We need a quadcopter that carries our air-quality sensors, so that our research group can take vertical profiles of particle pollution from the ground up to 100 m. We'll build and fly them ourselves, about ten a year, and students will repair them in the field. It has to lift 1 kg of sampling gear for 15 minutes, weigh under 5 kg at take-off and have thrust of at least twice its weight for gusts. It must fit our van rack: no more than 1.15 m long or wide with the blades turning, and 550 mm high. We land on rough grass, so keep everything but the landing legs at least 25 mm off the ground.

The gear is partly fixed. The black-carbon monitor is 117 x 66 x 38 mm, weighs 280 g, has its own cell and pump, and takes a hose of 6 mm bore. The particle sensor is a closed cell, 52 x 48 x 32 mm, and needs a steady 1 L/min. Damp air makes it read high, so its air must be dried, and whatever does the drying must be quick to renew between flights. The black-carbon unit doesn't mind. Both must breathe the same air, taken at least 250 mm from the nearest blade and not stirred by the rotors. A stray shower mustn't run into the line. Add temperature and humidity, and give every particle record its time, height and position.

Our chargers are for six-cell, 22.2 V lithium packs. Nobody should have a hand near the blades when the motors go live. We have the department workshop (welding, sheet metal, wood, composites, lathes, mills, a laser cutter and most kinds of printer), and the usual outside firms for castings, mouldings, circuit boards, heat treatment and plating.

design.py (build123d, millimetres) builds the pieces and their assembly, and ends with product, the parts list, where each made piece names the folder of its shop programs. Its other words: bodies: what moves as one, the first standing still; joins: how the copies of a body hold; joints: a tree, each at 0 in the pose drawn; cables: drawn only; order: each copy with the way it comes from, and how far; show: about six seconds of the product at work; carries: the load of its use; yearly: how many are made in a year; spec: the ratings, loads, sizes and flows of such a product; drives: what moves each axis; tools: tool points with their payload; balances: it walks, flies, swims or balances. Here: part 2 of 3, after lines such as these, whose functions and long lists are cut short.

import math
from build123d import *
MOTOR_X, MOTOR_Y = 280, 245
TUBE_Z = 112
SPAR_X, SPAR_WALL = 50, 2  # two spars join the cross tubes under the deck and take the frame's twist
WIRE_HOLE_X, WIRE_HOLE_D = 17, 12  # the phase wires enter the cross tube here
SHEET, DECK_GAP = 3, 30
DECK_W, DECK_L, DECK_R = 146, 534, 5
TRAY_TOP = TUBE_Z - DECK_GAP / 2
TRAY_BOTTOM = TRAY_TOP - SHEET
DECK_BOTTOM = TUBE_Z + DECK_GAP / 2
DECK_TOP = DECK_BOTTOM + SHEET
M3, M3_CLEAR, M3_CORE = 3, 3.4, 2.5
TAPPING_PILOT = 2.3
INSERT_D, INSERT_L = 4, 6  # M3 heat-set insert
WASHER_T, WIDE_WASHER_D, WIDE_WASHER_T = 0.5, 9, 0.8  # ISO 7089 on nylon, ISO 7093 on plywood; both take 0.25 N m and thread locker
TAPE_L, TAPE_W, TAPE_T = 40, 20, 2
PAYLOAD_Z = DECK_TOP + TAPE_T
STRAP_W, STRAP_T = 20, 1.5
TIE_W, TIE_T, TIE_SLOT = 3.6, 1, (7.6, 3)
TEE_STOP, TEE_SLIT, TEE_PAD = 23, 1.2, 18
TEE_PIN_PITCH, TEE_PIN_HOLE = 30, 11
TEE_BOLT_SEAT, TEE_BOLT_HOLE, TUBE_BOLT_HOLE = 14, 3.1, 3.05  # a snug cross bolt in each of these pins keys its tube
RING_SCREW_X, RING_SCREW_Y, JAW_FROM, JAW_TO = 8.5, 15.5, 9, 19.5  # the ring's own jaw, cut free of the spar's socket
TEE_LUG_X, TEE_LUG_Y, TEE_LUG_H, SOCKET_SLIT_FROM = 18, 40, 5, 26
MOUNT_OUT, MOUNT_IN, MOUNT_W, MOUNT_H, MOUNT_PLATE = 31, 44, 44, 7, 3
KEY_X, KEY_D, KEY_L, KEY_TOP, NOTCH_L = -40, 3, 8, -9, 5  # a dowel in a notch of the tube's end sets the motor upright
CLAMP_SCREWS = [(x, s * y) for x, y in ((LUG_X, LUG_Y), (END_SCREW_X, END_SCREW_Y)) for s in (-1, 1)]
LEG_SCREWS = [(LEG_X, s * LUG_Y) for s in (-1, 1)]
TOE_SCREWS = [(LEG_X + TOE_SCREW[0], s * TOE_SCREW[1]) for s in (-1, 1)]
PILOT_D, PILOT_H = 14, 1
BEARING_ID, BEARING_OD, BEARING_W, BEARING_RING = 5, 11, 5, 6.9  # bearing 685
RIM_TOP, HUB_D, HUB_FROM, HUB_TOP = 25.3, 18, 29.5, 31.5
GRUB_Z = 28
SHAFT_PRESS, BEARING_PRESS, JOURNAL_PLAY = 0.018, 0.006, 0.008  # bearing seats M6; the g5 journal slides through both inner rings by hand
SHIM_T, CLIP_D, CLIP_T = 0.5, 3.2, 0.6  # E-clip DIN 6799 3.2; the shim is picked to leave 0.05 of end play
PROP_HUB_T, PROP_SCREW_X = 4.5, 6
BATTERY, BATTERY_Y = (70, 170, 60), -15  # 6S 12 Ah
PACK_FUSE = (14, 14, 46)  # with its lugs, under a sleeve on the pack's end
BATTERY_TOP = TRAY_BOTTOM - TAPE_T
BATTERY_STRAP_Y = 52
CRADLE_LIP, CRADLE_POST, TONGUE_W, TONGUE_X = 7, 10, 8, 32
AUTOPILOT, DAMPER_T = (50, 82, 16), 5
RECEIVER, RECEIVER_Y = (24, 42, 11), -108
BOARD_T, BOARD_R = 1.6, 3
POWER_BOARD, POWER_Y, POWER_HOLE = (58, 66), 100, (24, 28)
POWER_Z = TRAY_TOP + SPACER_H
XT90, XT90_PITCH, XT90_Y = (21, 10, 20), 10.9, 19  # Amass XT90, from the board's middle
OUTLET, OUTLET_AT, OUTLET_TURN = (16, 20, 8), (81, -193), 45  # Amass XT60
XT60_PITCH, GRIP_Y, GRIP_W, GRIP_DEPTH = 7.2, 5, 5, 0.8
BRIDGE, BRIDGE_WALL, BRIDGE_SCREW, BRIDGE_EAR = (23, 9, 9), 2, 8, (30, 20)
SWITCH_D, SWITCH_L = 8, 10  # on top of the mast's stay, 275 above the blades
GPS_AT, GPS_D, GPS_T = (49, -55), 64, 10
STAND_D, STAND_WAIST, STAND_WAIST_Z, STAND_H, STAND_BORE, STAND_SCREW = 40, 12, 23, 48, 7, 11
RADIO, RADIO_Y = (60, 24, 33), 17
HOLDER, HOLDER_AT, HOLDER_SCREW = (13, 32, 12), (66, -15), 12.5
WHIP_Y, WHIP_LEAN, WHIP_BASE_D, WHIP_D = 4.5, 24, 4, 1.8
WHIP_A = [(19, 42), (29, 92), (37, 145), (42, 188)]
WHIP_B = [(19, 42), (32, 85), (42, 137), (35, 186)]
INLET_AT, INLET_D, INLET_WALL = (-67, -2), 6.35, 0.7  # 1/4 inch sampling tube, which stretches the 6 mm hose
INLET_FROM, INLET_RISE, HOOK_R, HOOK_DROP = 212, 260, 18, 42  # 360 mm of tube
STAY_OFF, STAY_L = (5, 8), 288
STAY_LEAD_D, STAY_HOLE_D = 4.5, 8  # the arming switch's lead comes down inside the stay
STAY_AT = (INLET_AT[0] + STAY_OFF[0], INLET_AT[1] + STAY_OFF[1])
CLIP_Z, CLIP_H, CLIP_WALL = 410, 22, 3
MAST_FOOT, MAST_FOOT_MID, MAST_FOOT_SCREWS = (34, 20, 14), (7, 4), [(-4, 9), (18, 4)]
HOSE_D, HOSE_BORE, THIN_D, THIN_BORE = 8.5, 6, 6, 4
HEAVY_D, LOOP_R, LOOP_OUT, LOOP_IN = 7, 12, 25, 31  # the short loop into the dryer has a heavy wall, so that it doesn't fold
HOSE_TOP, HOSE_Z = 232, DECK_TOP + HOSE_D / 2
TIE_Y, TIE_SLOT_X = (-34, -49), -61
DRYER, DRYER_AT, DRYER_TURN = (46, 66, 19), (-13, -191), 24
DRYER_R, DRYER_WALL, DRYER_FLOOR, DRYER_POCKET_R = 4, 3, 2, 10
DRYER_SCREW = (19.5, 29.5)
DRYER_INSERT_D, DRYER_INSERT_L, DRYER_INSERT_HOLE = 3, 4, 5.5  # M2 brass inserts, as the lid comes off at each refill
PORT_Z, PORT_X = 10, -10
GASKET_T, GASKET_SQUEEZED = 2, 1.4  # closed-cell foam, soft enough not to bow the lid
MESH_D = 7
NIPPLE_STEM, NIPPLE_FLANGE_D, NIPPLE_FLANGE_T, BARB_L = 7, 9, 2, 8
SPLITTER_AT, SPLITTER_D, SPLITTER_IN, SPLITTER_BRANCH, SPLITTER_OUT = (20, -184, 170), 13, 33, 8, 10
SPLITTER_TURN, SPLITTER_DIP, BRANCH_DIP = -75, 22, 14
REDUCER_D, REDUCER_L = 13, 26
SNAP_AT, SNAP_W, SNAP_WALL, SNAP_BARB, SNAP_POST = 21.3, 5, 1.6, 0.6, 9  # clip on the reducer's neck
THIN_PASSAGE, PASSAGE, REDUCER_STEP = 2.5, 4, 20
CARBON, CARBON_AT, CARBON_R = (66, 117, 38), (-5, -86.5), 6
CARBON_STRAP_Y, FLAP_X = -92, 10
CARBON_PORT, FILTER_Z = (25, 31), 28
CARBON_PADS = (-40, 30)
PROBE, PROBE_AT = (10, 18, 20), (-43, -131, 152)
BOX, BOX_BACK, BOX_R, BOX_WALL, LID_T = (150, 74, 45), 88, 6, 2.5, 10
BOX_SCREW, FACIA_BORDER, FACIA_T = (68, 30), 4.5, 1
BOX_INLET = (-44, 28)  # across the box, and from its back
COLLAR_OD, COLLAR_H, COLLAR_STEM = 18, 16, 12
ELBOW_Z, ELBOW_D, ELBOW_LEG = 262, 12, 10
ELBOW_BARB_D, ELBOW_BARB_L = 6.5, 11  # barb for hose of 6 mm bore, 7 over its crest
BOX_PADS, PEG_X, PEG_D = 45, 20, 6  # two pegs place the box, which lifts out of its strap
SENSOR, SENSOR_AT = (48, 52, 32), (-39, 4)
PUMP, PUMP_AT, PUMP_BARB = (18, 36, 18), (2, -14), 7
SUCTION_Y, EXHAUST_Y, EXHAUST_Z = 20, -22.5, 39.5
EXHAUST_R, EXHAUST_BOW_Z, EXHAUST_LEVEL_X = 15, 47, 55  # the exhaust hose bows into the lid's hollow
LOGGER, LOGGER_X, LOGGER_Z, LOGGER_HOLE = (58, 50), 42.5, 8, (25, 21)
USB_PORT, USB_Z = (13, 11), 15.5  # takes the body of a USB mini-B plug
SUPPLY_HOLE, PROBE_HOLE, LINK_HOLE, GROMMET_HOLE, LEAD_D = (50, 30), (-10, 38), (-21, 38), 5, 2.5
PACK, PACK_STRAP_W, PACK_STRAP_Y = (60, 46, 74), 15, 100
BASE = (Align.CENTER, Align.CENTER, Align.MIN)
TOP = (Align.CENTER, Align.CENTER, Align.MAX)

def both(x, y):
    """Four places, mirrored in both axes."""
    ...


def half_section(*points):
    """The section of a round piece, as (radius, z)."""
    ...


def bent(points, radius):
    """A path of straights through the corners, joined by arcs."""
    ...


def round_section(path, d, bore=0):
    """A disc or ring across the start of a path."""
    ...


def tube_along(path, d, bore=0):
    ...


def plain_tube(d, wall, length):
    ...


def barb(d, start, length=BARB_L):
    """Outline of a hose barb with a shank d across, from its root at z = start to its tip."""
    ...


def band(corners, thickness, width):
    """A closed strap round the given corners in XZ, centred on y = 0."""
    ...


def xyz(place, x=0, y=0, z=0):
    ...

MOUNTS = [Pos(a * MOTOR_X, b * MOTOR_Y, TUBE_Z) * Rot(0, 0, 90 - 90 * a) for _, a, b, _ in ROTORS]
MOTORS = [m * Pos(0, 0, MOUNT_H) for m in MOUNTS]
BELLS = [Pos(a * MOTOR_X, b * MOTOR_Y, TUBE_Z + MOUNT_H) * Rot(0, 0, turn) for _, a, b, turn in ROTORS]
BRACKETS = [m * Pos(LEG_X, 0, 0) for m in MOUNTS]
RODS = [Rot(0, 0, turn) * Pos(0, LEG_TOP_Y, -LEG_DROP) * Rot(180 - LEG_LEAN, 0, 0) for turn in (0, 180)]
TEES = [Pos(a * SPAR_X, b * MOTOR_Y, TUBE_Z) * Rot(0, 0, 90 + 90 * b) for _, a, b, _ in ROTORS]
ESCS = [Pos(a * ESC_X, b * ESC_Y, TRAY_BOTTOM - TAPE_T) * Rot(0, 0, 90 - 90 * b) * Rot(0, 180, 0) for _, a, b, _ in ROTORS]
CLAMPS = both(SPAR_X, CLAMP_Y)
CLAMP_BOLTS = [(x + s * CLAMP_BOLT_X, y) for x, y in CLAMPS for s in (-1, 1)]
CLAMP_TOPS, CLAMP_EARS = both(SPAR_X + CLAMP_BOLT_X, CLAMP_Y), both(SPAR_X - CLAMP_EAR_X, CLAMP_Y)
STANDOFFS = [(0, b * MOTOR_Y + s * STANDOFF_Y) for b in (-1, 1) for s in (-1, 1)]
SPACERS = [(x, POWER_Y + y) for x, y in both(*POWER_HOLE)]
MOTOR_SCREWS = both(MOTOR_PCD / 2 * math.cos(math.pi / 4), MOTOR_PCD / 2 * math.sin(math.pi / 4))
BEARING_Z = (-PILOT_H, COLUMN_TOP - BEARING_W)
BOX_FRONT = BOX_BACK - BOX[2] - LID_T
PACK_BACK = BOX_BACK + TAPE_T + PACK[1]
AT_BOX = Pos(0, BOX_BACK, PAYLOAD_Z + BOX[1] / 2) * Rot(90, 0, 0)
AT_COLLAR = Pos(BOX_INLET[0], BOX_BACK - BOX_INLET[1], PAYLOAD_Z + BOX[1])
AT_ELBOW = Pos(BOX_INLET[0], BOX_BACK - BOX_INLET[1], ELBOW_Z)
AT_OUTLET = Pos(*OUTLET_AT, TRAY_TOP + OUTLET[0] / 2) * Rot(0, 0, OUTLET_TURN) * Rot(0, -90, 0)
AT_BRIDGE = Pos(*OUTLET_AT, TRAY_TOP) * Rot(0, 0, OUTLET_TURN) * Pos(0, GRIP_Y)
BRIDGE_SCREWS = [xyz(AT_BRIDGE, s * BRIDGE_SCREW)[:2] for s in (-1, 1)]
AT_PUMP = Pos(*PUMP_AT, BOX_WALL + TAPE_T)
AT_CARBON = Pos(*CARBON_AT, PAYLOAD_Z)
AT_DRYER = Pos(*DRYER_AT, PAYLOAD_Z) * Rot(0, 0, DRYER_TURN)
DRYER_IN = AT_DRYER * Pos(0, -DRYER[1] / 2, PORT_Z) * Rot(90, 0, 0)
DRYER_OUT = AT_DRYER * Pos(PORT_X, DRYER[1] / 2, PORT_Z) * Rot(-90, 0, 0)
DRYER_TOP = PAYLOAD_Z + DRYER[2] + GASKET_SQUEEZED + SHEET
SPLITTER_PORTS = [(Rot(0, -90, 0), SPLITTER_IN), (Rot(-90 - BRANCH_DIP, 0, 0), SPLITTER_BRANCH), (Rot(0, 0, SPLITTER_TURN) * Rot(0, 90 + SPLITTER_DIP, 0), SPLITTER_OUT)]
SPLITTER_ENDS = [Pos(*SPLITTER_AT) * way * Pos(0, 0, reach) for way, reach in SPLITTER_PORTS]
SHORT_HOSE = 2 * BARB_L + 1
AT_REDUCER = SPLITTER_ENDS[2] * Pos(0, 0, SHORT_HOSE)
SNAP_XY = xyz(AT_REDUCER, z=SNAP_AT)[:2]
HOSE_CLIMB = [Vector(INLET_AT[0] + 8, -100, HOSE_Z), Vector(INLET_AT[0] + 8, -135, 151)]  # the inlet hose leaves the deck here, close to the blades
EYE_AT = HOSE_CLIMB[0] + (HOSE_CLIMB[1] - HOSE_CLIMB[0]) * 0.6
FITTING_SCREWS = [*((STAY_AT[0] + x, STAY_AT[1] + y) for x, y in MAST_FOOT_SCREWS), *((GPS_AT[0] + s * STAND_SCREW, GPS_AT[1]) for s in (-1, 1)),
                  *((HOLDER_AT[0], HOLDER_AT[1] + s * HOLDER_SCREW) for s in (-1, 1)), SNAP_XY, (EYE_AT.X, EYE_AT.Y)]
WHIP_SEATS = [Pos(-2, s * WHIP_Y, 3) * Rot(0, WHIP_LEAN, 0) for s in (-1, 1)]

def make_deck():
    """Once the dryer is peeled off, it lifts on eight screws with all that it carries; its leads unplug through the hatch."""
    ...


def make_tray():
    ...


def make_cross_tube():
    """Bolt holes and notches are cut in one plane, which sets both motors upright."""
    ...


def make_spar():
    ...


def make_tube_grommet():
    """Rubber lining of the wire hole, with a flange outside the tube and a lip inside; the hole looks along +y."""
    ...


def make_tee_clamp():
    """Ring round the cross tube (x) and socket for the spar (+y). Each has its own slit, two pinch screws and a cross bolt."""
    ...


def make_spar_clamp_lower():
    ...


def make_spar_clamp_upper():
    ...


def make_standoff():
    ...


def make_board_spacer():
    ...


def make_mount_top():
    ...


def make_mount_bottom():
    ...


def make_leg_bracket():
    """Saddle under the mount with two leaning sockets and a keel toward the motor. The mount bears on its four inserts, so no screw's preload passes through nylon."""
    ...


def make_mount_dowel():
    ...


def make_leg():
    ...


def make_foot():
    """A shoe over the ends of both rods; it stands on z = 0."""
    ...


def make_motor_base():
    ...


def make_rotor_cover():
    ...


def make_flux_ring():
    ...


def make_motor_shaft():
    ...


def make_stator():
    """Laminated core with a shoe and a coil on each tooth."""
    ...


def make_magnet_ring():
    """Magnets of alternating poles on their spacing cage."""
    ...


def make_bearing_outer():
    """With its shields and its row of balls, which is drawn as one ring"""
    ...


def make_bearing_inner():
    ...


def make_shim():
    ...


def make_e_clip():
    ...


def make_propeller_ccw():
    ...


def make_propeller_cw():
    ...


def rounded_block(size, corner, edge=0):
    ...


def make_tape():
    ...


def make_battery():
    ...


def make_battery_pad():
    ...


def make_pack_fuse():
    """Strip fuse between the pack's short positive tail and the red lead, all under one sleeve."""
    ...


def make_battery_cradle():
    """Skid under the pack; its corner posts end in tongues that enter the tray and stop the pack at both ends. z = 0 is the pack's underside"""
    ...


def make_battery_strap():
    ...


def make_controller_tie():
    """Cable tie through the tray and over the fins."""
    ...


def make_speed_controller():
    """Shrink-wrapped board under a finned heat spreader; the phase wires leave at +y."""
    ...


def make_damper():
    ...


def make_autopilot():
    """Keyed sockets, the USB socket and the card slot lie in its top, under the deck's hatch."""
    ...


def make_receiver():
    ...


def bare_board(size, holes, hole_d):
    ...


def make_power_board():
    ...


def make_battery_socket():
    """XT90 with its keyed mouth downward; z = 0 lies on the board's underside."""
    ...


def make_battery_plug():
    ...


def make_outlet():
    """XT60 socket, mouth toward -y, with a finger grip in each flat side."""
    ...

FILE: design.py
def make_outlet_bridge():
    """It clamps the outlet to the tray; two ribs in the finger grips take the plug's push and pull"""
    inner = OUTLET[2] + 0.3
    with BuildPart() as part:
        add(rounded_block(BRIDGE, 3))
        add(rounded_block((inner + 2 * BRIDGE_WALL, BRIDGE[1], OUTLET[0] + BRIDGE_WALL), 1))
        with BuildSketch():
            Rectangle(inner, BRIDGE[1])
            with Locations((-inner / 2, 0), (inner / 2, 0)):
                Rectangle(2 * GRIP_DEPTH, GRIP_W - 0.3, mode=Mode.SUBTRACT)
        extrude(amount=OUTLET[0], mode=Mode.SUBTRACT)
        with Locations((-BRIDGE_SCREW, 0), (BRIDGE_SCREW, 0)):
            Cylinder(TAPPING_PILOT / 2, BRIDGE[2], align=BASE, mode=Mode.SUBTRACT)
    return part.part


def make_arming_switch():
    with BuildPart() as part:
        revolve(half_section((0, -SWITCH_L), (SWITCH_D / 2, -SWITCH_L), (SWITCH_D / 2, 0), (5.5, 0), (5.5, 1.5), (2.5, 1.5), (2.5, 4), (0, 4.5)), Axis.Z)
    return part.part


def make_antenna_stand():
    """Hourglass pedestal; the lead comes down its bore and out by a door at the back."""
    r = STAND_D / 2
    with BuildPart() as part:
        revolve(half_section((STAND_BORE / 2, 0), (r, 0), (r, 3), (STAND_WAIST / 2, STAND_WAIST_Z - 1), (STAND_WAIST / 2, STAND_WAIST_Z + 1), (r, STAND_H - 9), (r, STAND_H), (STAND_BORE / 2, STAND_H)), Axis.Z)
        with BuildSketch(Plane.XZ):
            with BuildLine():
                w = STAND_BORE / 2 - 0.5
                Polyline((-w, 2), (w, 2), (w, 11), (0, 11 + w), (-w, 11), close=True)
            make_face()
        extrude(amount=-STAND_D, mode=Mode.SUBTRACT)
        with Locations((-STAND_SCREW, 0), (STAND_SCREW, 0)):
            Cylinder(TAPPING_PILOT / 2, 8, align=BASE, mode=Mode.SUBTRACT)
    return part.part


def make_satellite_antenna():
    with BuildPart() as part:
        revolve(half_section((0, 0), (GPS_D / 2 - 2, 0), (GPS_D / 2, 2), (GPS_D / 2, GPS_T), (GPS_D / 2 - 8, GPS_T + 1.5), (0, GPS_T + 2)), Axis.Z)
        fillet([e for e in part.edges().filter_by(GeomType.CIRCLE) if abs(e.arc_center.Z - GPS_T) < 0.01], 2.5)
    return part.part


def make_radio():
    with BuildPart() as part:
        add(rounded_block(RADIO, 3, 2))
        with Locations(*((RADIO[0] / 2, y, 8) for y in (-5, 5))):
            Cylinder(3, 5, rotation=(0, 90, 0), align=BASE)
    return part.part


def make_whip_holder():
    with BuildPart() as part:
        add(rounded_block(HOLDER, 3, 1))
        with Locations(*WHIP_SEATS):
            Cylinder(WHIP_BASE_D / 2 + 0.1, 2 * HOLDER[2], align=BASE, mode=Mode.SUBTRACT)
        with Locations((0, -WHIP_Y, 6), (0, WHIP_Y, 6)):
            Cylinder(1.5, HOLDER[0], rotation=(0, -90, 0), align=BASE, mode=Mode.SUBTRACT)
        with Locations((0, -HOLDER_SCREW), (0, HOLDER_SCREW)):
            Cylinder(TAPPING_PILOT / 2, 8, align=BASE, mode=Mode.SUBTRACT)
    return part.part


def whip(curve):
    """Quarter-wave wire for 433 MHz on its sleeve, bowed as it stands; z = 0 is the deck."""
    seat = Pos(0, WHIP_Y, 0) * WHIP_SEATS[0]
    start, way = Vector(xyz(seat, z=18)), Vector(xyz(seat, z=1)) - seat.position
    path = Wire([Edge.make_spline([start, *(Vector(x, 0, z) for x, z in curve)], [way, Vector(curve[-1][0] - curve[-2][0], 0, curve[-1][1] - curve[-2][1]).normalized()])])
    with BuildPart() as part:
        with Locations(seat):
            Cylinder(WHIP_BASE_D / 2, 20, align=BASE)
        sweep(round_section(path, WHIP_D), path)
    return part.part


def make_whip_a():
    return whip(WHIP_A)


def make_whip_b():
    return whip(WHIP_B)


# ---------------------------------------------------------------- air path
def make_inlet():
    with BuildPart() as part:
        with BuildLine(Plane.XZ) as line:
            Line((0, 0), (0, INLET_RISE))
            ThreePointArc((0, INLET_RISE), (-HOOK_R, INLET_RISE + HOOK_R), (-2 * HOOK_R, INLET_RISE))
            Line((-2 * HOOK_R, INLET_RISE), (-2 * HOOK_R, INLET_RISE - HOOK_DROP))
        with BuildSketch():
            Circle(INLET_D / 2)
            Circle(INLET_D / 2 - INLET_WALL, mode=Mode.SUBTRACT)
        sweep(path=line.line)
    return part.part


def make_stay():
    return plain_tube(INLET_D, INLET_WALL, STAY_L)


def make_mast_clip():
    """The inlet passes through; the stay ends in it, under the arming switch."""
    r, stay_top = INLET_D / 2 + 0.1, PAYLOAD_Z + STAY_L - CLIP_Z
    with BuildPart() as part:
        with BuildSketch():
            SlotCenterPoint((STAY_OFF[0] / 2, STAY_OFF[1] / 2), STAY_OFF, INLET_D + 2 * CLIP_WALL)
        extrude(amount=CLIP_H)
        Cylinder(r, CLIP_H, align=BASE, mode=Mode.SUBTRACT)
        with Locations(STAY_OFF):
            add(revolve(half_section((0, 0), (r, 0), (r, stay_top), (STAY_LEAD_D / 2, stay_top + 1.2), (STAY_LEAD_D / 2, CLIP_H - SWITCH_L), (SWITCH_D / 2 + 0.1, CLIP_H - SWITCH_L),
                                     (SWITCH_D / 2 + 0.1, CLIP_H), (0, CLIP_H)), Axis.Z, mode=Mode.PRIVATE), mode=Mode.SUBTRACT)
        chamfer(part.edges().group_by(Axis.Z)[0] + part.edges().group_by(Axis.Z)[-1], 0.4)
    return part.part


def make_mast_tie():
    """Cable tie round the hose's end and the stay."""
    with BuildPart() as part:
        with BuildSketch():
            a = math.atan2(STAY_OFF[1], STAY_OFF[0])
            b = math.acos((HOSE_D - INLET_D) / 2 / math.hypot(*STAY_OFF))
            for grow, mode in ((TIE_T, Mode.ADD), (0, Mode.SUBTRACT)):
                Circle(HOSE_D / 2 + grow, mode=mode)
                with Locations(STAY_OFF):
                    Circle(INLET_D / 2 + grow, mode=mode)
                touch = lambda at, r, s: (at[0] + (r + grow) * math.cos(a + s * b), at[1] + (r + grow) * math.sin(a + s * b))
                Polygon(touch((0, 0), HOSE_D / 2, -1), touch(STAY_OFF, INLET_D / 2, -1), touch(STAY_OFF, INLET_D / 2, 1), touch((0, 0), HOSE_D / 2, 1), align=None, mode=mode)
        extrude(amount=TIE_W)
    return part.part


def make_mast_foot():
    """Block on the deck with the stay's socket at the origin."""
    with BuildPart() as part:
        with Locations(MAST_FOOT_MID):
            add(rounded_block(MAST_FOOT, 3, 2))
        Cylinder(INLET_D / 2 + 2.5, MAST_FOOT[2] + 6, align=BASE)
        with Locations((0, 0, TAPE_T)):
            Cylinder(INLET_D / 2 + 0.1, STAY_L, align=BASE, mode=Mode.SUBTRACT)
        Cylinder(STAY_LEAD_D / 2, TAPE_T, align=BASE, mode=Mode.SUBTRACT)
        chamfer(part.edges().group_by(Axis.Z)[-1], 0.5)
        with Locations(*MAST_FOOT_SCREWS):
            Cylinder(TAPPING_PILOT / 2, 8, align=BASE, mode=Mode.SUBTRACT)
    return part.part


def hose_tie(tail):
    """Cable tie through the deck and over the inlet hose, with its tail left long; z = 0 is the deck's top."""
    edge, slot, x, r = -DECK_W / 2, TIE_SLOT_X - 1.5, INLET_AT[0], HOSE_D / 2
    over = [(x + 1.04 * r * math.cos(math.radians(t)), r + 1.04 * r * math.sin(math.radians(t))) for t in range(15, 166, 30)]
    path = Wire([Edge.make_spline([Vector(edge - 3, 0, 0), *(Vector(p) for p in tail)])])
    with BuildPart() as part:
        add(band([(edge, 0), (edge, -SHEET), (slot, -SHEET), (slot, 0), *over], TIE_T, TIE_W))
        with Locations((edge - 2.8, 0, 0)):
            Box(4.6, TIE_W + 2, 5)
        with BuildSketch(Plane(path @ 0, z_dir=path % 0)):
            Ellipse(1.4, 1)
        sweep(path=path)
    return part.part


def make_hose_tie_short():
    return hose_tie([(-98, 0, 10), (-121, 0, 17)])


def make_hose_tie_long():
    return hose_tie([(-118, -26, -5), (-161, -64, -18)])


def make_splitter_tie():
    """Cable tie that holds the inlet hose on the splitter's barb."""
    return plain_tube(HOSE_D + 2 * TIE_T, TIE_T, TIE_W)


def make_hose_eye():
    """Post on the deck with a closed eye that keeps the inlet hose out of the blades; the hose is threaded through."""
    high, r = EYE_AT.Z - DECK_TOP, HOSE_D / 2 + 0.1
    axis = Plane(Vector(0, 0, high), z_dir=HOSE_CLIMB[1] - HOSE_CLIMB[0])
    with BuildPart() as part:
        Cylinder(SNAP_POST / 2, high - 3.5, align=BASE)
        with BuildSketch(axis):
            Circle(r + SNAP_WALL)
        extrude(amount=SNAP_W / 2, both=True)
        with Locations(axis):
            Cylinder(r, 2 * SNAP_POST, mode=Mode.SUBTRACT)
        Cylinder(TAPPING_PILOT / 2, 8, align=BASE, mode=Mode.SUBTRACT)
    return part.part


def make_inlet_hose():
    x, y = INLET_AT
    end = SPLITTER_ENDS[0].position
    return tube_along(bent([(x, y, HOSE_TOP), (x, y, HOSE_Z), (x, -66, HOSE_Z), *HOSE_CLIMB, xyz(SPLITTER_ENDS[0], z=18), end], 20), HOSE_D, HOSE_BORE)


def make_arch_hose():
    end = Vector(xyz(AT_ELBOW, y=-ELBOW_LEG))
    return tube_along(bent([xyz(DRYER_OUT, z=NIPPLE_FLANGE_T), xyz(DRYER_OUT, z=24), (-54, -64, 145), (-50, -2, 215), (end.X, 26, end.Z), end], 22), HOSE_D, HOSE_BORE)


def make_riser_hose():
    return plain_tube(HOSE_D, (HOSE_D - HOSE_BORE) / 2, ELBOW_Z - ELBOW_LEG - AT_COLLAR.position.Z - COLLAR_H)


def make_branch_hose():
    """Long enough to bend onto both barbs, and to keep the splitter clear of the filter slot."""
    port = Vector(xyz(AT_CARBON, CARBON_PORT[0], -CARBON[1] / 2, CARBON_PORT[1]))
    run = (SPLITTER_ENDS[1].position.Z - port.Z) / math.sin(math.radians(BRANCH_DIP))
    return tube_along(bent([xyz(SPLITTER_ENDS[1]), xyz(SPLITTER_ENDS[1], z=run), port], 30), HOSE_D, HOSE_BORE)


def make_short_hose():
    return plain_tube(HOSE_D, (HOSE_D - HOSE_BORE) / 2, SHORT_HOSE)


def make_thin_hose():
    return tube_along(bent([xyz(AT_REDUCER, z=REDUCER_L), xyz(AT_REDUCER, z=REDUCER_L + LOOP_OUT), xyz(DRYER_IN, z=LOOP_IN), xyz(DRYER_IN, z=NIPPLE_FLANGE_T)], LOOP_R), HEAVY_D, THIN_BORE)


def make_elbow():
    """Barbed elbow, toward -y and -z; each hose is stretched over its barb and pushed up to the shoulder."""
    legs, tip = (Rot(90, 0, 0), Rot(180, 0, 0)), ELBOW_LEG + ELBOW_BARB_L
    with BuildPart() as part:
        Sphere(ELBOW_D / 2 + 0.3)
        with Locations(*legs):
            add(revolve(half_section((0, 0), (ELBOW_D / 2, 0), (ELBOW_D / 2, ELBOW_LEG), *barb(ELBOW_BARB_D, ELBOW_LEG, ELBOW_BARB_L), (0, tip)), Axis.Z, mode=Mode.PRIVATE))
        with Locations(*(leg * Pos(0, 0, tip) for leg in legs)):
            Cylinder(PASSAGE / 2, tip + PASSAGE / 2 + 0.5, align=TOP, mode=Mode.SUBTRACT)
    return part.part


def make_splitter():
    """Divides the sample: in from -x, one branch to the black-carbon monitor, one to the dryer. It hangs in its three hoses."""
    with BuildPart() as part:
        Sphere(SPLITTER_D / 2 + 0.5)
        for way, reach in SPLITTER_PORTS:
            with Locations(way):
                add(revolve(half_section((0, 0), (SPLITTER_D / 2, 0), (SPLITTER_D / 2, reach - 1), (HOSE_D / 2 + 0.5, reach), *barb(HOSE_BORE, reach), (0, reach + BARB_L)), Axis.Z, mode=Mode.PRIVATE))
        Sphere(2.2, mode=Mode.SUBTRACT)
        for way, reach in SPLITTER_PORTS:
            with Locations(way):
                Cylinder(1.8, reach + BARB_L, align=BASE, mode=Mode.SUBTRACT)
    return part.part


def make_reducer_clip():
    """Post on the deck with an open ring that keeps the sample line out of the blades; the line runs along +x, downhill."""
    high, neck = xyz(AT_REDUCER, z=SNAP_AT)[2] - DECK_TOP, REDUCER_D / 2 - 1
    axis = Plane(Pos(0, 0, high) * Rot(0, 90 + SPLITTER_DIP, 0))
    with BuildPart() as part:
        Cylinder(SNAP_POST / 2, high - 3.5, align=BASE)
        with BuildSketch(axis):
            Circle(neck + 0.05 + SNAP_WALL)
            mouth = neck - SNAP_BARB
            Polygon((0, mouth), (-2.6, mouth), (-4.6, mouth + 1.2), (-REDUCER_D, mouth + 1.2), (-REDUCER_D, -mouth - 1.2), (-4.6, -mouth - 1.2), (-2.6, -mouth), (0, -mouth), align=None, mode=Mode.SUBTRACT)
        extrude(amount=SNAP_W / 2, both=True)
        with Locations(axis):
            Cylinder(neck + 0.05, REDUCER_L, mode=Mode.SUBTRACT)
            with Locations((0, 0, -SNAP_W / 2)):
                Cylinder(REDUCER_D / 2 + 0.3, REDUCER_L, align=TOP, mode=Mode.SUBTRACT)
        Cylinder(TAPPING_PILOT / 2, 8, align=BASE, mode=Mode.SUBTRACT)
    return part.part


REDUCER_OUTSIDE = [*((r, -z) for r, z in barb(HOSE_BORE, 0)[::-1]), (REDUCER_D / 2 - 1, 0), (REDUCER_D / 2, 1), (REDUCER_D / 2, REDUCER_L - 9), (REDUCER_D / 2 - 1, REDUCER_L - 8),
                   (REDUCER_D / 2 - 1, REDUCER_L - 2), (THIN_D / 2 + 0.5, REDUCER_L), *barb(THIN_BORE + 0.4, REDUCER_L, 7)]


def make_reducer():
    with BuildPart() as part:
        revolve(half_section(*REDUCER_OUTSIDE, (THIN_PASSAGE / 2, REDUCER_L + 7), (THIN_PASSAGE / 2, REDUCER_STEP + 0.3 * (PASSAGE - THIN_PASSAGE)), (PASSAGE / 2, REDUCER_STEP), (PASSAGE / 2, -BARB_L)), Axis.Z)
    return part.part


def nipple_outside(stem, flange_d, flange_t, hose):
    """Stem below z = 0, flange, barb."""
    r = HOSE_BORE / 2 - 0.04
    return [(r - 0.4, -stem), (r, 0.4 - stem), (r, 0), (flange_d / 2, 0), (flange_d / 2, flange_t - 0.4), (flange_d / 2 - 0.4, flange_t), *barb(hose, flange_t)]


NIPPLES = {"outlet": (nipple_outside(NIPPLE_STEM, NIPPLE_FLANGE_D, NIPPLE_FLANGE_T, HOSE_BORE), PASSAGE),
           "inlet": (nipple_outside(NIPPLE_STEM, NIPPLE_FLANGE_D, NIPPLE_FLANGE_T, THIN_BORE + 0.4), THIN_PASSAGE),
           "collar": (nipple_outside(COLLAR_STEM, COLLAR_OD, COLLAR_H, HOSE_BORE), PASSAGE)}


def nipple(outside, passage):
    with BuildPart() as part:
        revolve(half_section(*outside, (passage / 2, outside[-1][1]), (passage / 2, outside[0][1])), Axis.Z)
    return part.part


def make_inlet_nipple():
    return nipple(*NIPPLES["inlet"])


def make_outlet_nipple():
    return nipple(*NIPPLES["outlet"])


def make_inlet_collar():
    return nipple(*NIPPLES["collar"])


def dryer_pocket():
    with BuildSketch() as sketch:
        RectangleRounded(DRYER[0] - 2 * DRYER_WALL, DRYER[1] - 2 * DRYER_WALL, DRYER_POCKET_R)
    return sketch.sketch


def make_dryer_body():
    with BuildPart() as part:
        add(rounded_block(DRYER, DRYER_R))
        extrude(Plane.XY.offset(DRYER_FLOOR) * dryer_pocket(), DRYER[2], mode=Mode.SUBTRACT)
        with Locations(*((x, y, DRYER[2]) for x, y in both(*DRYER_SCREW))):
            Cylinder(DRYER_INSERT_D / 2, DRYER_INSERT_HOLE, align=TOP, mode=Mode.SUBTRACT)
        with Locations((0, -DRYER[1] / 2, PORT_Z), (PORT_X, DRYER[1] / 2, PORT_Z)):
            Cylinder(HOSE_BORE / 2, 4 * DRYER_WALL, rotation=(90, 0, 0), mode=Mode.SUBTRACT)
    return part.part


def dryer_plate(thickness, window=False):
    with BuildPart() as part:
        with BuildSketch():
            RectangleRounded(DRYER[0], DRYER[1], DRYER_R)
            with Locations(*both(*DRYER_SCREW)):
                Circle(1.2, mode=Mode.SUBTRACT)
            if window:
                add(dryer_pocket(), mode=Mode.SUBTRACT)
        extrude(amount=thickness)
    return part.part


def make_dryer_lid():
    return dryer_plate(SHEET)


def make_dryer_gasket():
    return dryer_plate(GASKET_T, window=True)


def make_dryer_pad():
    """One half of the hook-and-loop pad from which the dryer peels off to be emptied."""
    return rounded_block((DRYER[0] + 2, DRYER[1] + 2, TAPE_T / 2), DRYER_R + 1)


def mesh_path(past=0):
    y = DRYER[1] / 2 - DRYER_WALL - 1 + past
    return bent([(0, -y, PORT_Z), (0, -13, PORT_Z), (PORT_X, 13, PORT_Z), (PORT_X, y, PORT_Z)], 25)


def make_mesh_tube():
    return tube_along(mesh_path(), MESH_D, HOSE_BORE - 0.25)


def gel_layer(low, high):
    with BuildPart() as part:
        extrude(Plane.XY.offset(low) * dryer_pocket(), high - low)
        add(tube_along(mesh_path(3), MESH_D + 0.2), mode=Mode.SUBTRACT)
    return part.part


def make_gel_bed():
    """The beads that go in before the mesh tube."""
    return gel_layer(DRYER_FLOOR, PORT_Z - 0.2)


def make_gel_cover():
    """The beads that fill up over it."""
    return gel_layer(PORT_Z - 0.2, DRYER[2] + GASKET_SQUEEZED)


# ---------------------------------------------------------------- instruments
def carbon_panel():
    with BuildSketch(Plane.XZ.offset(CARBON[1] / 2)) as sketch:
        with Locations((4, CARBON[2] / 2 + 2)):
            RectangleRounded(CARBON[0] - 14, CARBON[2] - 9, 3)
    return sketch.sketch


def filter_slot(tight):
    with BuildSketch(Plane.XZ.offset(CARBON[1] / 2)) as sketch:
        with Locations((FLAP_X, FILTER_Z)):
            SlotOverall(12 + tight, 3 + tight)
    return sketch.sketch


def make_carbon_monitor():
    """Case of the black-carbon monitor, with the filter release in its top."""
    with BuildPart() as part:
        Box(*CARBON, align=BASE)
        fillet(part.edges().filter_by(Axis.Y), CARBON_R)
        fillet(part.edges().group_by(Axis.Y)[0] + part.edges().group_by(Axis.Y)[-1], 1.5)
        extrude(carbon_panel(), -2, mode=Mode.SUBTRACT)
        with Locations((16, 24 - CARBON[1] / 2 - 6, CARBON[2])):
            Cylinder(7, 3, align=TOP, mode=Mode.SUBTRACT)
        with Locations((CARBON_PORT[0], 0, CARBON_PORT[1])):  # sample passage to the exhaust at the back
            Cylinder(1.8, CARBON[1], rotation=(90, 0, 0), mode=Mode.SUBTRACT)
    return part.part


def make_carbon_panel():
    """Its end panel: jack, two lamps and the sample port."""
    with BuildPart() as part:
        extrude(carbon_panel(), -2)
        with Locations(Pos(CARBON_PORT[0], -CARBON[1] / 2, CARBON_PORT[1]) * Rot(90, 0, 0)):
            add(revolve(half_section((0, 0), *barb(HOSE_BORE, 0, 5.5), (0, 5.5)), Axis.Z, mode=Mode.PRIVATE))
            Cylinder(1.8, 12, mode=Mode.SUBTRACT)
        with Locations(Pos(0, -CARBON[1] / 2, CARBON_PORT[1]) * Rot(90, 0, 0)):
            with Locations((-16, 0)):
                Cylinder(2.8, 3, mode=Mode.SUBTRACT)
            with Locations((-9, 1), (-5, 1)):
                Cylinder(1, 2, mode=Mode.SUBTRACT)
        extrude(filter_slot(0), -2, mode=Mode.SUBTRACT)
    return part.part


def make_carbon_flap():
    """Its rubber flap over the filter slot."""
    with BuildPart() as part:
        with BuildSketch(Plane.XZ.offset(CARBON[1] / 2)):
            with Locations((FLAP_X, FILTER_Z)):
                RectangleRounded(18, 14, 3)
        extrude(amount=3)
        extrude(filter_slot(0.1), -1.8)
    return part.part


def buckle():
    """Strap buckle lying on z = 0, the strap along x."""
    with BuildPart() as part:
        add(rounded_block((22, STRAP_W + 4, 3), 3))
        with Locations((-4, 0, 1), (5, 0, 1)):
            Box(3, STRAP_W, 2, align=BASE, mode=Mode.SUBTRACT)
    return part.part


def make_carbon_strap():
    """Round the deck and over the monitor; z = 0 is the deck's top."""
    w, r, top = DECK_W / 2, CARBON_R, TAPE_T + CARBON[2]
    shoulder = lambda s, turns: [(CARBON_AT[0] + s * (CARBON[0] / 2 - r + 1.01 * r * math.cos(math.radians(t))), top - r + 1.01 * r * math.sin(math.radians(t))) for t in turns]
    with BuildPart() as part:
        add(band([(-w, 0), (-w, -SHEET), (w, -SHEET), (w, 0), *shoulder(1, (37, 52, 67, 82)), *shoulder(-1, (82, 67, 52, 37))], STRAP_T, STRAP_W))
        with Locations((14, 0, top + STRAP_T - 0.5)):
            add(buckle())
    return part.part


def make_box_strap():
    """Through the deck and round the particle monitor; its x runs from front to back."""
    top = TAPE_T + BOX[1]
    with BuildPart() as part:
        add(band([(BOX_FRONT, -SHEET), (BOX_BACK, -SHEET), (BOX_BACK, top), (BOX_FRONT, top)], STRAP_T, STRAP_W))
        with Locations(Pos(BOX_FRONT - STRAP_T + 0.5, 0, top - 14) * Rot(0, -90, 0)):
            add(buckle())
    return part.part


def make_pack_strap():
    """Through the deck and over the front of the payload pack."""
    w, top = PACK[0] / 2, TAPE_T + PACK[2]
    return band([(-w, -SHEET), (w, -SHEET), (w, top - 2), (w - 2, top), (2 - w, top), (-w, top - 2)], STRAP_T, PACK_STRAP_W)


def make_humidity_probe():
    with BuildPart() as part:
        add(rounded_block(PROBE, 2, 1.5))
        with Locations(*((-PROBE[0] / 2, 0, z) for z in (5, 9, 13))):
            Box(2, PROBE[1] - 6, 2, mode=Mode.SUBTRACT)
    return part.part


def make_monitor_box():
    """Open side up; +y is the top as fitted."""
    w, h, deep = BOX
    with BuildPart() as part:
        add(rounded_block(BOX, BOX_R))
        chamfer(part.edges().group_by(Axis.Z)[0], 1)
        with BuildSketch(Plane.XY.offset(BOX_WALL)):
            RectangleRounded(w - 2 * BOX_WALL, h - 2 * BOX_WALL, BOX_R - BOX_WALL)
            with Locations(*both(BOX_SCREW[0] + 2, BOX_SCREW[1] + 2)):
                RectangleRounded(12, 12, 4, mode=Mode.SUBTRACT)
        extrude(amount=deep, mode=Mode.SUBTRACT)
        with Locations(*((x, y, deep) for x, y in both(*BOX_SCREW))):
            Cylinder(TAPPING_PILOT / 2, 10, align=TOP, mode=Mode.SUBTRACT)
        with Locations(*((LOGGER_X + x, y, BOX_WALL) for x, y in both(*LOGGER_HOLE))):
            Cylinder(2.8, LOGGER_Z - BOX_WALL, align=BASE)
            Cylinder(0.85, LOGGER_Z - BOX_WALL, align=BASE, mode=Mode.SUBTRACT)
        with Locations((BOX_INLET[0], h / 2, BOX_INLET[1])):
            Cylinder(HOSE_BORE / 2 + 0.05, 3 * BOX_WALL, rotation=(90, 0, 0), mode=Mode.SUBTRACT)
        with Locations(SUPPLY_HOLE):
            Cylinder(GROMMET_HOLE / 2, BOX_WALL, align=BASE, mode=Mode.SUBTRACT)
        with Locations((-w / 2, *PROBE_HOLE), (-w / 2, *LINK_HOLE)):
            Cylinder(GROMMET_HOLE / 2, 3 * BOX_WALL, rotation=(0, 90, 0), mode=Mode.SUBTRACT)
        with BuildSketch(Plane.YZ.offset(w / 2)):  # data port, vents and the pump's exhaust
            with Locations((0, USB_Z)):
                RectangleRounded(*USB_PORT, 2)
            with Locations((0, 32)):
                with GridLocations(6, 1, 5, 1):
                    SlotOverall(12, 2.5, rotation=90)
            with Locations((EXHAUST_Y, EXHAUST_Z)):
                Circle(THIN_D / 2)
        extrude(amount=-BOX_WALL, mode=Mode.SUBTRACT)
        peg = TAPE_T + SHEET - 0.3
        with Locations(*(Pos(s * PEG_X, -h / 2, deep / 2) * Rot(90, 0, 0) for s in (-1, 1))):
            add(revolve(half_section((0, 0), (PEG_D / 2, 0), (PEG_D / 2, peg - 0.8), (PEG_D / 2 - 0.8, peg), (0, peg)), Axis.Z, mode=Mode.PRIVATE))
    return part.part


def facia_outline(play):
    with BuildSketch() as sketch:
        Rectangle(BOX[0] - 2 * FACIA_BORDER + 2 * play, BOX[1] - 2 * FACIA_BORDER + 2 * play)
        with Locations(*both(BOX_SCREW[0] + 4, BOX_SCREW[1] + 4)):
            RectangleRounded(17 - 2 * play, 17 - 2 * play, 3, mode=Mode.SUBTRACT)
    return sketch.sketch


def make_monitor_lid():
    """A frame with a ledge for the facia, a lip that enters the box, and four sunk screws."""
    w, h, _ = BOX
    with BuildPart() as part:
        add(rounded_block((w, h, LID_T), BOX_R, 1.5))
        with BuildSketch(Plane.XY.offset(-1.5)):
            RectangleRounded(w - 2 * BOX_WALL - 0.6, h - 2 * BOX_WALL - 0.6, 3)
            with Locations(*both(BOX_SCREW[0] + 2, BOX_SCREW[1] + 2)):
                RectangleRounded(12.6, 12.6, 4, mode=Mode.SUBTRACT)
        extrude(amount=1.5)
        extrude(Plane.XY.offset(-1.5) * facia_outline(0.2), LID_T + 1.5 - FACIA_T - 2, mode=Mode.SUBTRACT)
        extrude(facia_outline(-3), LID_T, mode=Mode.SUBTRACT)
        extrude(Plane.XY.offset(LID_T - FACIA_T) * facia_outline(0.2), FACIA_T, mode=Mode.SUBTRACT)
        with Locations(*((x, y, LID_T) for x, y in both(*BOX_SCREW))):
            CounterBoreHole(M3_CLEAR / 2, 3.1, 3)
    return part.part


def make_facia():
    with BuildPart() as part:
        extrude(facia_outline(0), FACIA_T)
    return part.part


def thin_barb():
    with BuildPart() as part:
        revolve(half_section((0, 0), *barb(THIN_BORE + 0.4, 0, PUMP_BARB), (0, PUMP_BARB)), Axis.Z)
    return part.part


def make_particle_sensor():
    """Closed laser scattering cell: in at the sealing port in its top, out at the barb in its side."""
    port, y = (BOX_INLET[0] - SENSOR_AT[0], BOX_INLET[1] - BOX_WALL - TAPE_T), SUCTION_Y - SENSOR_AT[1]
    with BuildPart() as part:
        add(rounded_block(SENSOR, 2))
        with Locations((port[0], SENSOR[1] / 2, port[1])):
            Cylinder(HOSE_BORE / 2 - 0.05, 2 * (SENSOR[1] / 2 - y), rotation=(90, 0, 0), mode=Mode.SUBTRACT)
        with Locations((port[0], y - 4, SENSOR[2] / 2)):
            Box(16, 16, SENSOR[2] - 8, mode=Mode.SUBTRACT)
        with Locations(Pos(SENSOR[0] / 2, y, PUMP[2] / 2) * Rot(0, 90, 0)):
            add(thin_barb())
            Cylinder(THIN_PASSAGE / 2, SENSOR[0], mode=Mode.SUBTRACT)
    return part.part


def make_sample_pump():
    """It sucks at the barb on its end and blows at the one on its face"""
    turn = Pos(0, EXHAUST_Y - PUMP_AT[1], PUMP[2] / 2)
    ports = [(turn * Rot(-90, 0, 0), PUMP[1] / 2 - turn.position.Y), (turn, PUMP[2] / 2)]
    with BuildPart() as part:
        add(rounded_block(PUMP, 2, 1))
        for way, reach in ports:
            with Locations(way * Pos(0, 0, reach)):
                add(thin_barb())
            with Locations(way):
                Cylinder(THIN_PASSAGE / 2, reach + PUMP_BARB, align=BASE, mode=Mode.SUBTRACT)
        with Locations(turn):
            Box(8, 8, 8, mode=Mode.SUBTRACT)
    return part.part


def make_suction_hose():
    """A moulded elbow, as straight hose would fold in this corner"""
    x, y, z = xyz(AT_PUMP, 0, PUMP[1] / 2, PUMP[2] / 2)
    return tube_along(bent([(SENSOR_AT[0] + SENSOR[0] / 2, SUCTION_Y, z), (x, SUCTION_Y, z), (x, y, z)], 9), HEAVY_D, THIN_BORE)

def make_exhaust_hose():
    x, _, z = xyz(AT_PUMP, z=PUMP[2])
    corners = [(x, EXHAUST_Y, z), (x, EXHAUST_Y, EXHAUST_BOW_Z), (EXHAUST_LEVEL_X, EXHAUST_Y, EXHAUST_Z), (BOX[0] / 2 + 1, EXHAUST_Y, EXHAUST_Z)]
    return tube_along(bent(corners, EXHAUST_R), THIN_D, THIN_BORE)


def make_logger_board():
    return bare_board(LOGGER, LOGGER_HOLE, 2.5)


def make_box_grommet():
    """It grips its lead."""
    r, bore = GROMMET_HOLE / 2, LEAD_D / 2
    with BuildPart() as part:
        revolve(half_section((bore, -1), (r + 1.2, -1), (r + 1.2, 0), (r, 0), (r, BOX_WALL), (r + 1.2, BOX_WALL), (r + 1.2, BOX_WALL + 1), (bore, BOX_WALL + 1)), Axis.Z)
    return part.part


def make_payload_pack():
    with BuildPart() as part:
        Box(*PACK, align=BASE)
        fillet(part.edges(), 3.5)
    return part.part


# ---------------------------------------------------------------- fasteners
def screw(d, length, head_d, head_h, key, dome=False):
    """Bearing face on z = 0, shank toward -z."""
    head = [(head_d / 2, 0.25), (head_d * 0.38, head_h * 0.7), (head_d * 0.22, head_h)] if dome else [(head_d / 2, head_h - 0.3), (head_d / 2 - 0.3, head_h)]
    with BuildPart() as part:
        revolve(half_section((0, -length), (d / 2 - 0.3, -length), (d / 2, 0.3 - length), (d / 2, 0), (head_d / 2, 0), *head, (0, head_h)), Axis.Z)
        with BuildSketch(Plane.XY.offset(head_h)):
            RegularPolygon(key / 2, 6, major_radius=False)
        extrude(amount=-0.55 * head_h, mode=Mode.SUBTRACT)
    return part.part


def cap_screw(length):
    return screw(M3, length, 5.5, 3, 2.5)


def button_screw(length):
    return screw(M3, length, 5.7, 1.65, 2, dome=True)


def pan_screw(d, length, head_d, head_h, point):
    with BuildPart() as part:
        revolve(half_section((0, -length), (d / 2 - 0.4 * point, -length), (d / 2, point - length), (d / 2, 0), (head_d / 2, 0), (head_d / 2, head_h / 2), (head_d / 3, head_h), (0, head_h)), Axis.Z)
        with Locations((0, 0, head_h)):
            for turn in (0, 90):
                Box(head_d / 2, d / 5, head_h, rotation=(0, 0, turn), mode=Mode.SUBTRACT)
    return part.part


def make_grub_screw():
    with BuildPart() as part:
        revolve(half_section((0, -5), (M3 / 2 - 0.35, -5), (M3 / 2, -4.65), (M3 / 2, 0), (0, 0)), Axis.Z)
        with BuildSketch():
            RegularPolygon(0.75, 6, major_radius=False)
        extrude(amount=-2, mode=Mode.SUBTRACT)
    return part.part


def hex_nut(d, flats, height):
    with BuildPart() as part:
        with BuildSketch():
            RegularPolygon(flats / 2, 6, major_radius=False)
            Circle(d / 2, mode=Mode.SUBTRACT)
        extrude(amount=height)
    return part.part


def make_nut():
    """Nylon-insert nut; it bears on z = 0."""
    with BuildPart() as part:
        add(hex_nut(M3, 5.5, 2.4))
        Cylinder(2.6, 4, align=BASE)
        Cylinder(M3 / 2, 4, align=BASE, mode=Mode.SUBTRACT)
    return part.part


def insert(d, outside, length):
    """Brass insert, flush with z = 0."""
    with BuildPart() as part:
        Cylinder(outside / 2, length, align=TOP)
        Cylinder(d / 2, length, align=TOP, mode=Mode.SUBTRACT)
    return part.part


def washer_of(d, thickness):
    return plain_tube(d, (d - M3 - 0.2) / 2, thickness)


if __name__ == "__main__":
    FLIP = Rot(180, 0, 0)
    cross_tube, spar, tube_grommet, tee = make_cross_tube(), make_spar(), make_tube_grommet(), make_tee_clamp()
    lower_clamp, upper_clamp = make_spar_clamp_lower(), make_spar_clamp_upper()
    standoff, spacer, mount_top, mount_bottom = make_standoff(), make_board_spacer(), make_mount_top(), make_mount_bottom()
    bracket, leg, foot = make_leg_bracket(), make_leg(), make_foot()
    base, stator, cover, ring, magnets, shaft = make_motor_base(), make_stator(), make_rotor_cover(), make_flux_ring(), make_magnet_ring(), make_motor_shaft()
    outer, inner, shim, e_clip, grub = make_bearing_outer(), make_bearing_inner(), make_shim(), make_e_clip(), make_grub_screw()
    cw, ccw, esc, tape, battery_strap, box_grommet = make_propeller_cw(), make_propeller_ccw(), make_speed_controller(), make_tape(), make_battery_strap(), make_box_grommet()
    nut, washer, wide_washer, dowel = make_nut(), washer_of(7, WASHER_T), washer_of(WIDE_WASHER_D, WIDE_WASHER_T), make_mount_dowel()
    m3_insert, m2_insert, esc_tie, dryer_pad = insert(M3, INSERT_D, INSERT_L), insert(2, DRYER_INSERT_D, DRYER_INSERT_L), make_controller_tie(), make_dryer_pad()
    cap = {n: cap_screw(n) for n in (8, 10, 16, 20, 35)}
    button = {n: button_screw(n) for n in (5, 6, 8, 10, 14, 20)}
    fitting_screw, lid_screw, logger_screw, dryer_screw = pan_screw(2.9, 9.5, 5.5, 2.4, 2.3), pan_screw(2.9, 16, 5.5, 2.4, 2.3), pan_screw(2.2, 6.5, 4.2, 1.8, 1.8), pan_screw(2, 8, 4, 1.6, 0.5)
    TUBES = [Pos(0, b * MOTOR_Y, TUBE_Z) * Rot(0, 0, 90 + 90 * b) for b in (-1, 1)]
    ACROSS = Rot(0, 0, 90)
    TAPES = [*(e * Pos(0, 0, -TAPE_T) for e in ESCS), Pos(0, RECEIVER_Y, TRAY_TOP), Pos(0, RADIO_Y, DECK_TOP) * ACROSS, Pos(0, PACK_BACK - PACK[1] / 2, DECK_TOP) * ACROSS,
             AT_BOX * Pos(*SENSOR_AT, BOX_WALL), AT_BOX * Pos(*PUMP_AT, BOX_WALL)]
    PADS = [*(Pos(CARBON_AT[0], CARBON_AT[1] + y, DECK_TOP) * ACROSS for y in CARBON_PADS), *(Pos(s * BOX_PADS, BOX_BACK - BOX[2] / 2, DECK_TOP) * ACROSS for s in (-1, 1))]
    LUGS, JAWS = [t * Pos(s * TEE_LUG_X, TEE_LUG_Y) for t in TEES for s in (-1, 1)], [t * Pos(s * RING_SCREW_X, RING_SCREW_Y) for t in TEES for s in (-1, 1)]
    CROSS_BOLTS = [t * Pos(0, y) for t in TEES for y in (0, TEE_PIN_PITCH)]
    TEE_WASHERS = [*(p * Pos(0, 0, TEE_LUG_H) for p in (*LUGS, *JAWS)), *(p * Pos(0, 0, TEE_BOLT_SEAT) for p in CROSS_BOLTS), *(p * Pos(0, 0, -TEE_LUG_H) * FLIP for p in LUGS)]
    assembly = Compound(children=[
        Pos(0, 0, DECK_BOTTOM) * make_deck(),  # Deck-1
        Pos(0, 0, TRAY_BOTTOM) * make_tray(),  # Tray-1
        *[t * cross_tube for t in TUBES],  # Cross tube
        *[t * Pos(s * WIRE_HOLE_X, 0, 0) * tube_grommet for t in TUBES for s in (-1, 1)],  # Tube grommet
        *[Pos(s * SPAR_X, TEE_STOP - MOTOR_Y, TUBE_Z) * Rot(-90, 0, 0) * spar for s in (-1, 1)],  # Spar
        *[t * tee for t in TEES],  # Tee clamp
        *[p * Pos(0, 0, TEE_LUG_H + WASHER_T) * cap[16] for p in LUGS],  # Tee screw
        *[p * Pos(0, 0, -TEE_LUG_H - WASHER_T) * FLIP * ACROSS * nut for p in LUGS],  # Tee nut
        *[p * Pos(0, 0, TEE_LUG_H + WASHER_T) * cap[20] for p in JAWS],  # Ring screw
        *[p * Pos(0, 0, -DECK_GAP / 2) * FLIP * m3_insert for p in JAWS],  # Ring insert
        *[p * Pos(0, 0, TEE_BOLT_SEAT + WASHER_T) * cap[35] for p in CROSS_BOLTS],  # Cross bolt
        *[p * Pos(0, 0, -TEE_BOLT_SEAT) * FLIP * nut for p in CROSS_BOLTS],  # Cross nut
        *[p * washer for p in TEE_WASHERS],  # Tee washer
        *[Pos(x, y, TUBE_Z) * Rot(0, 0, 180 * (x < 0)) * Rot(-90, 0, 0) * lower_clamp for x, y in CLAMPS],  # Spar clamp lower
        *[Pos(x, y, TUBE_Z) * Rot(90, 0, 0) * upper_clamp for x, y in CLAMPS],  # Spar clamp upper
        *[Pos(x, y, TRAY_TOP) * FLIP * cap[20] for x, y in CLAMP_BOLTS],  # Clamp bolt
        *[Pos(x, y, DECK_TOP) * wide_washer for x, y in CLAMP_TOPS],  # Clamp washer
        *[Pos(x, y, DECK_TOP + WIDE_WASHER_T) * button[10] for x, y in CLAMP_TOPS],  # Clamp screw
        *[Pos(x, y, TRAY_TOP) * standoff for x, y in STANDOFFS],  # Standoff
        *[Pos(x, y, DECK_TOP) * wide_washer for x, y in STANDOFFS],  # Deck washer
        *[Pos(x, y, DECK_TOP + WIDE_WASHER_T) * button[10] for x, y in STANDOFFS],  # Deck screw
        *[Pos(x, y, TRAY_BOTTOM - WIDE_WASHER_T) * FLIP * button[10] for x, y in (*STANDOFFS, *CLAMP_EARS)],  # Tray screw
        *[Pos(x, y, TRAY_BOTTOM) * FLIP * wide_washer for x, y in (*STANDOFFS, *CLAMP_EARS)],  # Tray washer
        *[m * mount_top for m in MOUNTS],  # Mount top
        *[m * FLIP * mount_bottom for m in MOUNTS],  # Mount bottom
        *[m * Pos(x, y, MOUNT_H) * button[14] for m in MOUNTS for x, y in CLAMP_SCREWS],  # Mount screw
        *[b * bracket for b in BRACKETS],  # Leg bracket
        *[m * Pos(x, y, MOUNT_H) * button[20] for m in MOUNTS for x, y in LEG_SCREWS],  # Leg screw
        *[m * Pos(x, y, MOUNT_PLATE - MOUNT_H) * button[8] for m in MOUNTS for x, y in TOE_SCREWS],  # Keel screw
        *[m * Pos(x, y, -MOUNT_H) * m3_insert for m in MOUNTS for x, y in (*LEG_SCREWS, *TOE_SCREWS)],  # Leg insert
        *[m * Pos(KEY_X, 0, KEY_TOP - KEY_L) * dowel for m in MOUNTS],  # Mount dowel
        *[b * rod * leg for b in BRACKETS for rod in RODS],  # Leg
        *[b * Pos(0, 0, -TUBE_Z) * foot for b in BRACKETS],  # Foot
        *[m * base for m in MOTORS],  # Motor base
        *[m * stator for m in MOTORS],  # Stator
        *[m * Pos(0, 0, z) * outer for m in MOTORS for z in BEARING_Z],  # Bearing outer ring
        *[m * Pos(x, y, -MOUNT_PLATE) * FLIP * cap[8] for m in MOTORS for x, y in MOTOR_SCREWS],  # Motor screw
        *[b * Pos(0, 0, z) * inner for b in BELLS for z in BEARING_Z],  # Bearing inner ring
        *[b * shaft for b in BELLS],  # Motor shaft
        *[b * cover for b in BELLS],  # Rotor cover
        *[b * ring for b in BELLS],  # Flux ring
        *[b * magnets for b in BELLS],  # Magnet ring
        *[b * Pos(0, (BEARING_ID + SHAFT_PRESS) / 2 + 5, GRUB_Z) * Rot(-90, 0, 0) * grub for b in BELLS],  # Grub screw
        *[b * Pos(0, 0, -PILOT_H - SHIM_T) * shim for b in BELLS],  # Shim
        *[b * Pos(0, 0, -PILOT_H - SHIM_T - CLIP_T) * e_clip for b in BELLS],  # E-clip
        *[b * Pos(0, 0, HUB_TOP) * cw for b in BELLS[0::2]],  # Propeller CW
        *[b * Pos(0, 0, HUB_TOP) * ccw for b in BELLS[1::2]],  # Propeller CCW
        *[b * Pos(s * PROP_SCREW_X, 0, HUB_TOP + PROP_HUB_T) * cap[10] for b in BELLS for s in (-1, 1)],  # Propeller screw
        *[t * tape for t in TAPES],  # Foam tape
        *[p * tape for p in PADS],  # Foam pad
        *[e * esc for e in ESCS],  # Speed controller
        *[e * esc_tie for e in ESCS],  # Controller tie
        Pos(0, RECEIVER_Y, TRAY_TOP + TAPE_T) * make_receiver(),  # Receiver-1
        Pos(0, 0, TRAY_TOP) * make_damper(),  # Damper-1
        Pos(0, 0, TRAY_TOP + DAMPER_T) * make_autopilot(),  # Autopilot-1
        *[Pos(x, y, TRAY_TOP) * spacer for x, y in SPACERS],  # Board spacer
        *[Pos(x, y, TRAY_BOTTOM) * FLIP * button[6] for x, y in SPACERS],  # Spacer screw
        Pos(0, POWER_Y, POWER_Z) * make_power_board(),  # Power board-1
        *[Pos(x, y, POWER_Z + BOARD_T) * button[5] for x, y in SPACERS],  # Board screw
        Pos(0, POWER_Y + XT90_Y, POWER_Z) * make_battery_socket(),  # Battery socket-1
        Pos(0, POWER_Y + XT90_Y, POWER_Z - XT90[2]) * make_battery_plug(),  # Battery plug-1
        Pos(0, BATTERY_Y, BATTERY_TOP) * make_battery_pad(),  # Battery pad-1
        Pos(0, BATTERY_Y, BATTERY_TOP) * make_battery(),  # Battery-1
        Pos(XT90_PITCH / 2, BATTERY_Y + (BATTERY[1] + PACK_FUSE[1]) / 2, BATTERY_TOP - BATTERY[2] + CRADLE_LIP + 1) * make_pack_fuse(),  # Pack fuse-1
        Pos(0, BATTERY_Y, BATTERY_TOP - BATTERY[2]) * make_battery_cradle(),  # Battery cradle-1
        *[Pos(0, s * BATTERY_STRAP_Y, TRAY_TOP) * battery_strap for s in (-1, 1)],  # Battery strap
        AT_OUTLET * make_outlet(),  # Outlet-1
        AT_BRIDGE * make_outlet_bridge(),  # Outlet bridge-1
        *[Pos(x, y, TRAY_BOTTOM) * FLIP * fitting_screw for x, y in BRIDGE_SCREWS],  # Bridge screw
        Pos(*STAY_AT, CLIP_Z + CLIP_H) * make_arming_switch(),  # Arming switch-1
        Pos(*GPS_AT, DECK_TOP) * make_antenna_stand(),  # Antenna stand-1
        Pos(*GPS_AT, DECK_TOP + STAND_H) * make_satellite_antenna(),  # Satellite antenna-1
        Pos(0, RADIO_Y, PAYLOAD_Z) * make_radio(),  # Radio-1
        Pos(*HOLDER_AT, DECK_TOP) * make_whip_holder(),  # Whip holder-1
        Pos(HOLDER_AT[0], HOLDER_AT[1] - WHIP_Y, DECK_TOP) * make_whip_a(),  # Whip A-1
        Pos(HOLDER_AT[0], HOLDER_AT[1] + WHIP_Y, DECK_TOP) * make_whip_b(),  # Whip B-1
        *[Pos(x, y, DECK_BOTTOM) * FLIP * fitting_screw for x, y in FITTING_SCREWS],  # Fitting screw
        Pos(*STAY_AT, DECK_TOP) * make_mast_foot(),  # Mast foot-1
        Pos(*STAY_AT, PAYLOAD_Z) * make_stay(),  # Stay-1
        Pos(*INLET_AT, CLIP_Z) * make_mast_clip(),  # Mast clip-1
        Pos(*INLET_AT, INLET_FROM) * make_inlet(),  # Inlet-1
        make_inlet_hose(),  # Inlet hose-1
        Pos(*INLET_AT, HOSE_TOP - 10) * make_mast_tie(),  # Mast tie-1
        Pos(0, TIE_Y[0], DECK_TOP) * make_hose_tie_short(),  # Hose tie short-1
        Pos(0, TIE_Y[1], DECK_TOP) * make_hose_tie_long(),  # Hose tie long-1
        SPLITTER_ENDS[0] * Pos(0, 0, 0.5) * make_splitter_tie(),  # Splitter tie-1
        Pos(EYE_AT.X, EYE_AT.Y, DECK_TOP) * make_hose_eye(),  # Hose eye-1
        Pos(*SPLITTER_AT) * make_splitter(),  # Splitter-1
        make_branch_hose(),  # Branch hose-1
        SPLITTER_ENDS[2] * make_short_hose(),  # Short hose-1
        AT_REDUCER * make_reducer(),  # Reducer-1
        Pos(*SNAP_XY, DECK_TOP) * Rot(0, 0, SPLITTER_TURN) * make_reducer_clip(),  # Reducer clip-1
        make_thin_hose(),  # Thin hose-1
        AT_DRYER * Pos(0, 0, -TAPE_T) * dryer_pad,  # Dryer pad-1
        AT_DRYER * Pos(0, 0, -TAPE_T / 2) * dryer_pad,  # Dryer loop pad-1
        AT_DRYER * make_dryer_body(),  # Dryer body-1
        *[AT_DRYER * Pos(x, y, DRYER[2]) * m2_insert for x, y in both(*DRYER_SCREW)],  # Dryer insert
        DRYER_IN * make_inlet_nipple(),  # Inlet nipple-1
        DRYER_OUT * make_outlet_nipple(),  # Outlet nipple-1
        AT_DRYER * make_mesh_tube(),  # Mesh tube-1
        AT_DRYER * make_gel_bed(),  # Gel bed-1
        AT_DRYER * make_gel_cover(),  # Gel cover-1
        AT_DRYER * Pos(0, 0, DRYER[2]) * make_dryer_gasket(),  # Dryer gasket-1
        AT_DRYER * Pos(0, 0, DRYER[2] + GASKET_SQUEEZED) * make_dryer_lid(),  # Dryer lid-1
        *[AT_DRYER * Pos(x, y, DRYER_TOP - PAYLOAD_Z) * dryer_screw for x, y in both(*DRYER_SCREW)],  # Dryer screw
        make_arch_hose(),  # Arch hose-1
        AT_ELBOW * make_elbow(),  # Elbow-1
        AT_COLLAR * Pos(0, 0, COLLAR_H) * make_riser_hose(),  # Riser hose-1
        AT_COLLAR * make_inlet_collar(),  # Inlet collar-1
        AT_BOX * make_monitor_box(),  # Monitor box-1
        AT_BOX * Pos(*SENSOR_AT, BOX_WALL + TAPE_T) * make_particle_sensor(),  # Particle sensor-1
        AT_BOX * AT_PUMP * make_sample_pump(),  # Sample pump-1
        AT_BOX * make_suction_hose(),  # Suction hose-1
        AT_BOX * make_exhaust_hose(),  # Exhaust hose-1
        AT_BOX * Pos(LOGGER_X, 0, LOGGER_Z) * make_logger_board(),  # Logger board-1
        *[AT_BOX * Pos(LOGGER_X + x, y, LOGGER_Z + BOARD_T) * logger_screw for x, y in both(*LOGGER_HOLE)],  # Logger screw
        *[AT_BOX * place * box_grommet for place in (Pos(*SUPPLY_HOLE), *(Pos(-BOX[0] / 2, *hole) * Rot(0, 90, 0) for hole in (PROBE_HOLE, LINK_HOLE)))],  # Box grommet
        AT_BOX * Pos(0, 0, BOX[2]) * make_monitor_lid(),  # Monitor lid-1
        AT_BOX * Pos(0, 0, BOX[2] + LID_T - FACIA_T) * make_facia(),  # Facia-1
        *[AT_BOX * Pos(x, y, BOX[2] + LID_T - 3) * lid_screw for x, y in both(*BOX_SCREW)],  # Lid screw
        Pos(0, PACK_BACK - PACK[1] / 2, PAYLOAD_Z) * make_payload_pack(),  # Payload pack-1
        Pos(0, PACK_STRAP_Y, DECK_TOP) * make_pack_strap(),  # Pack strap-1
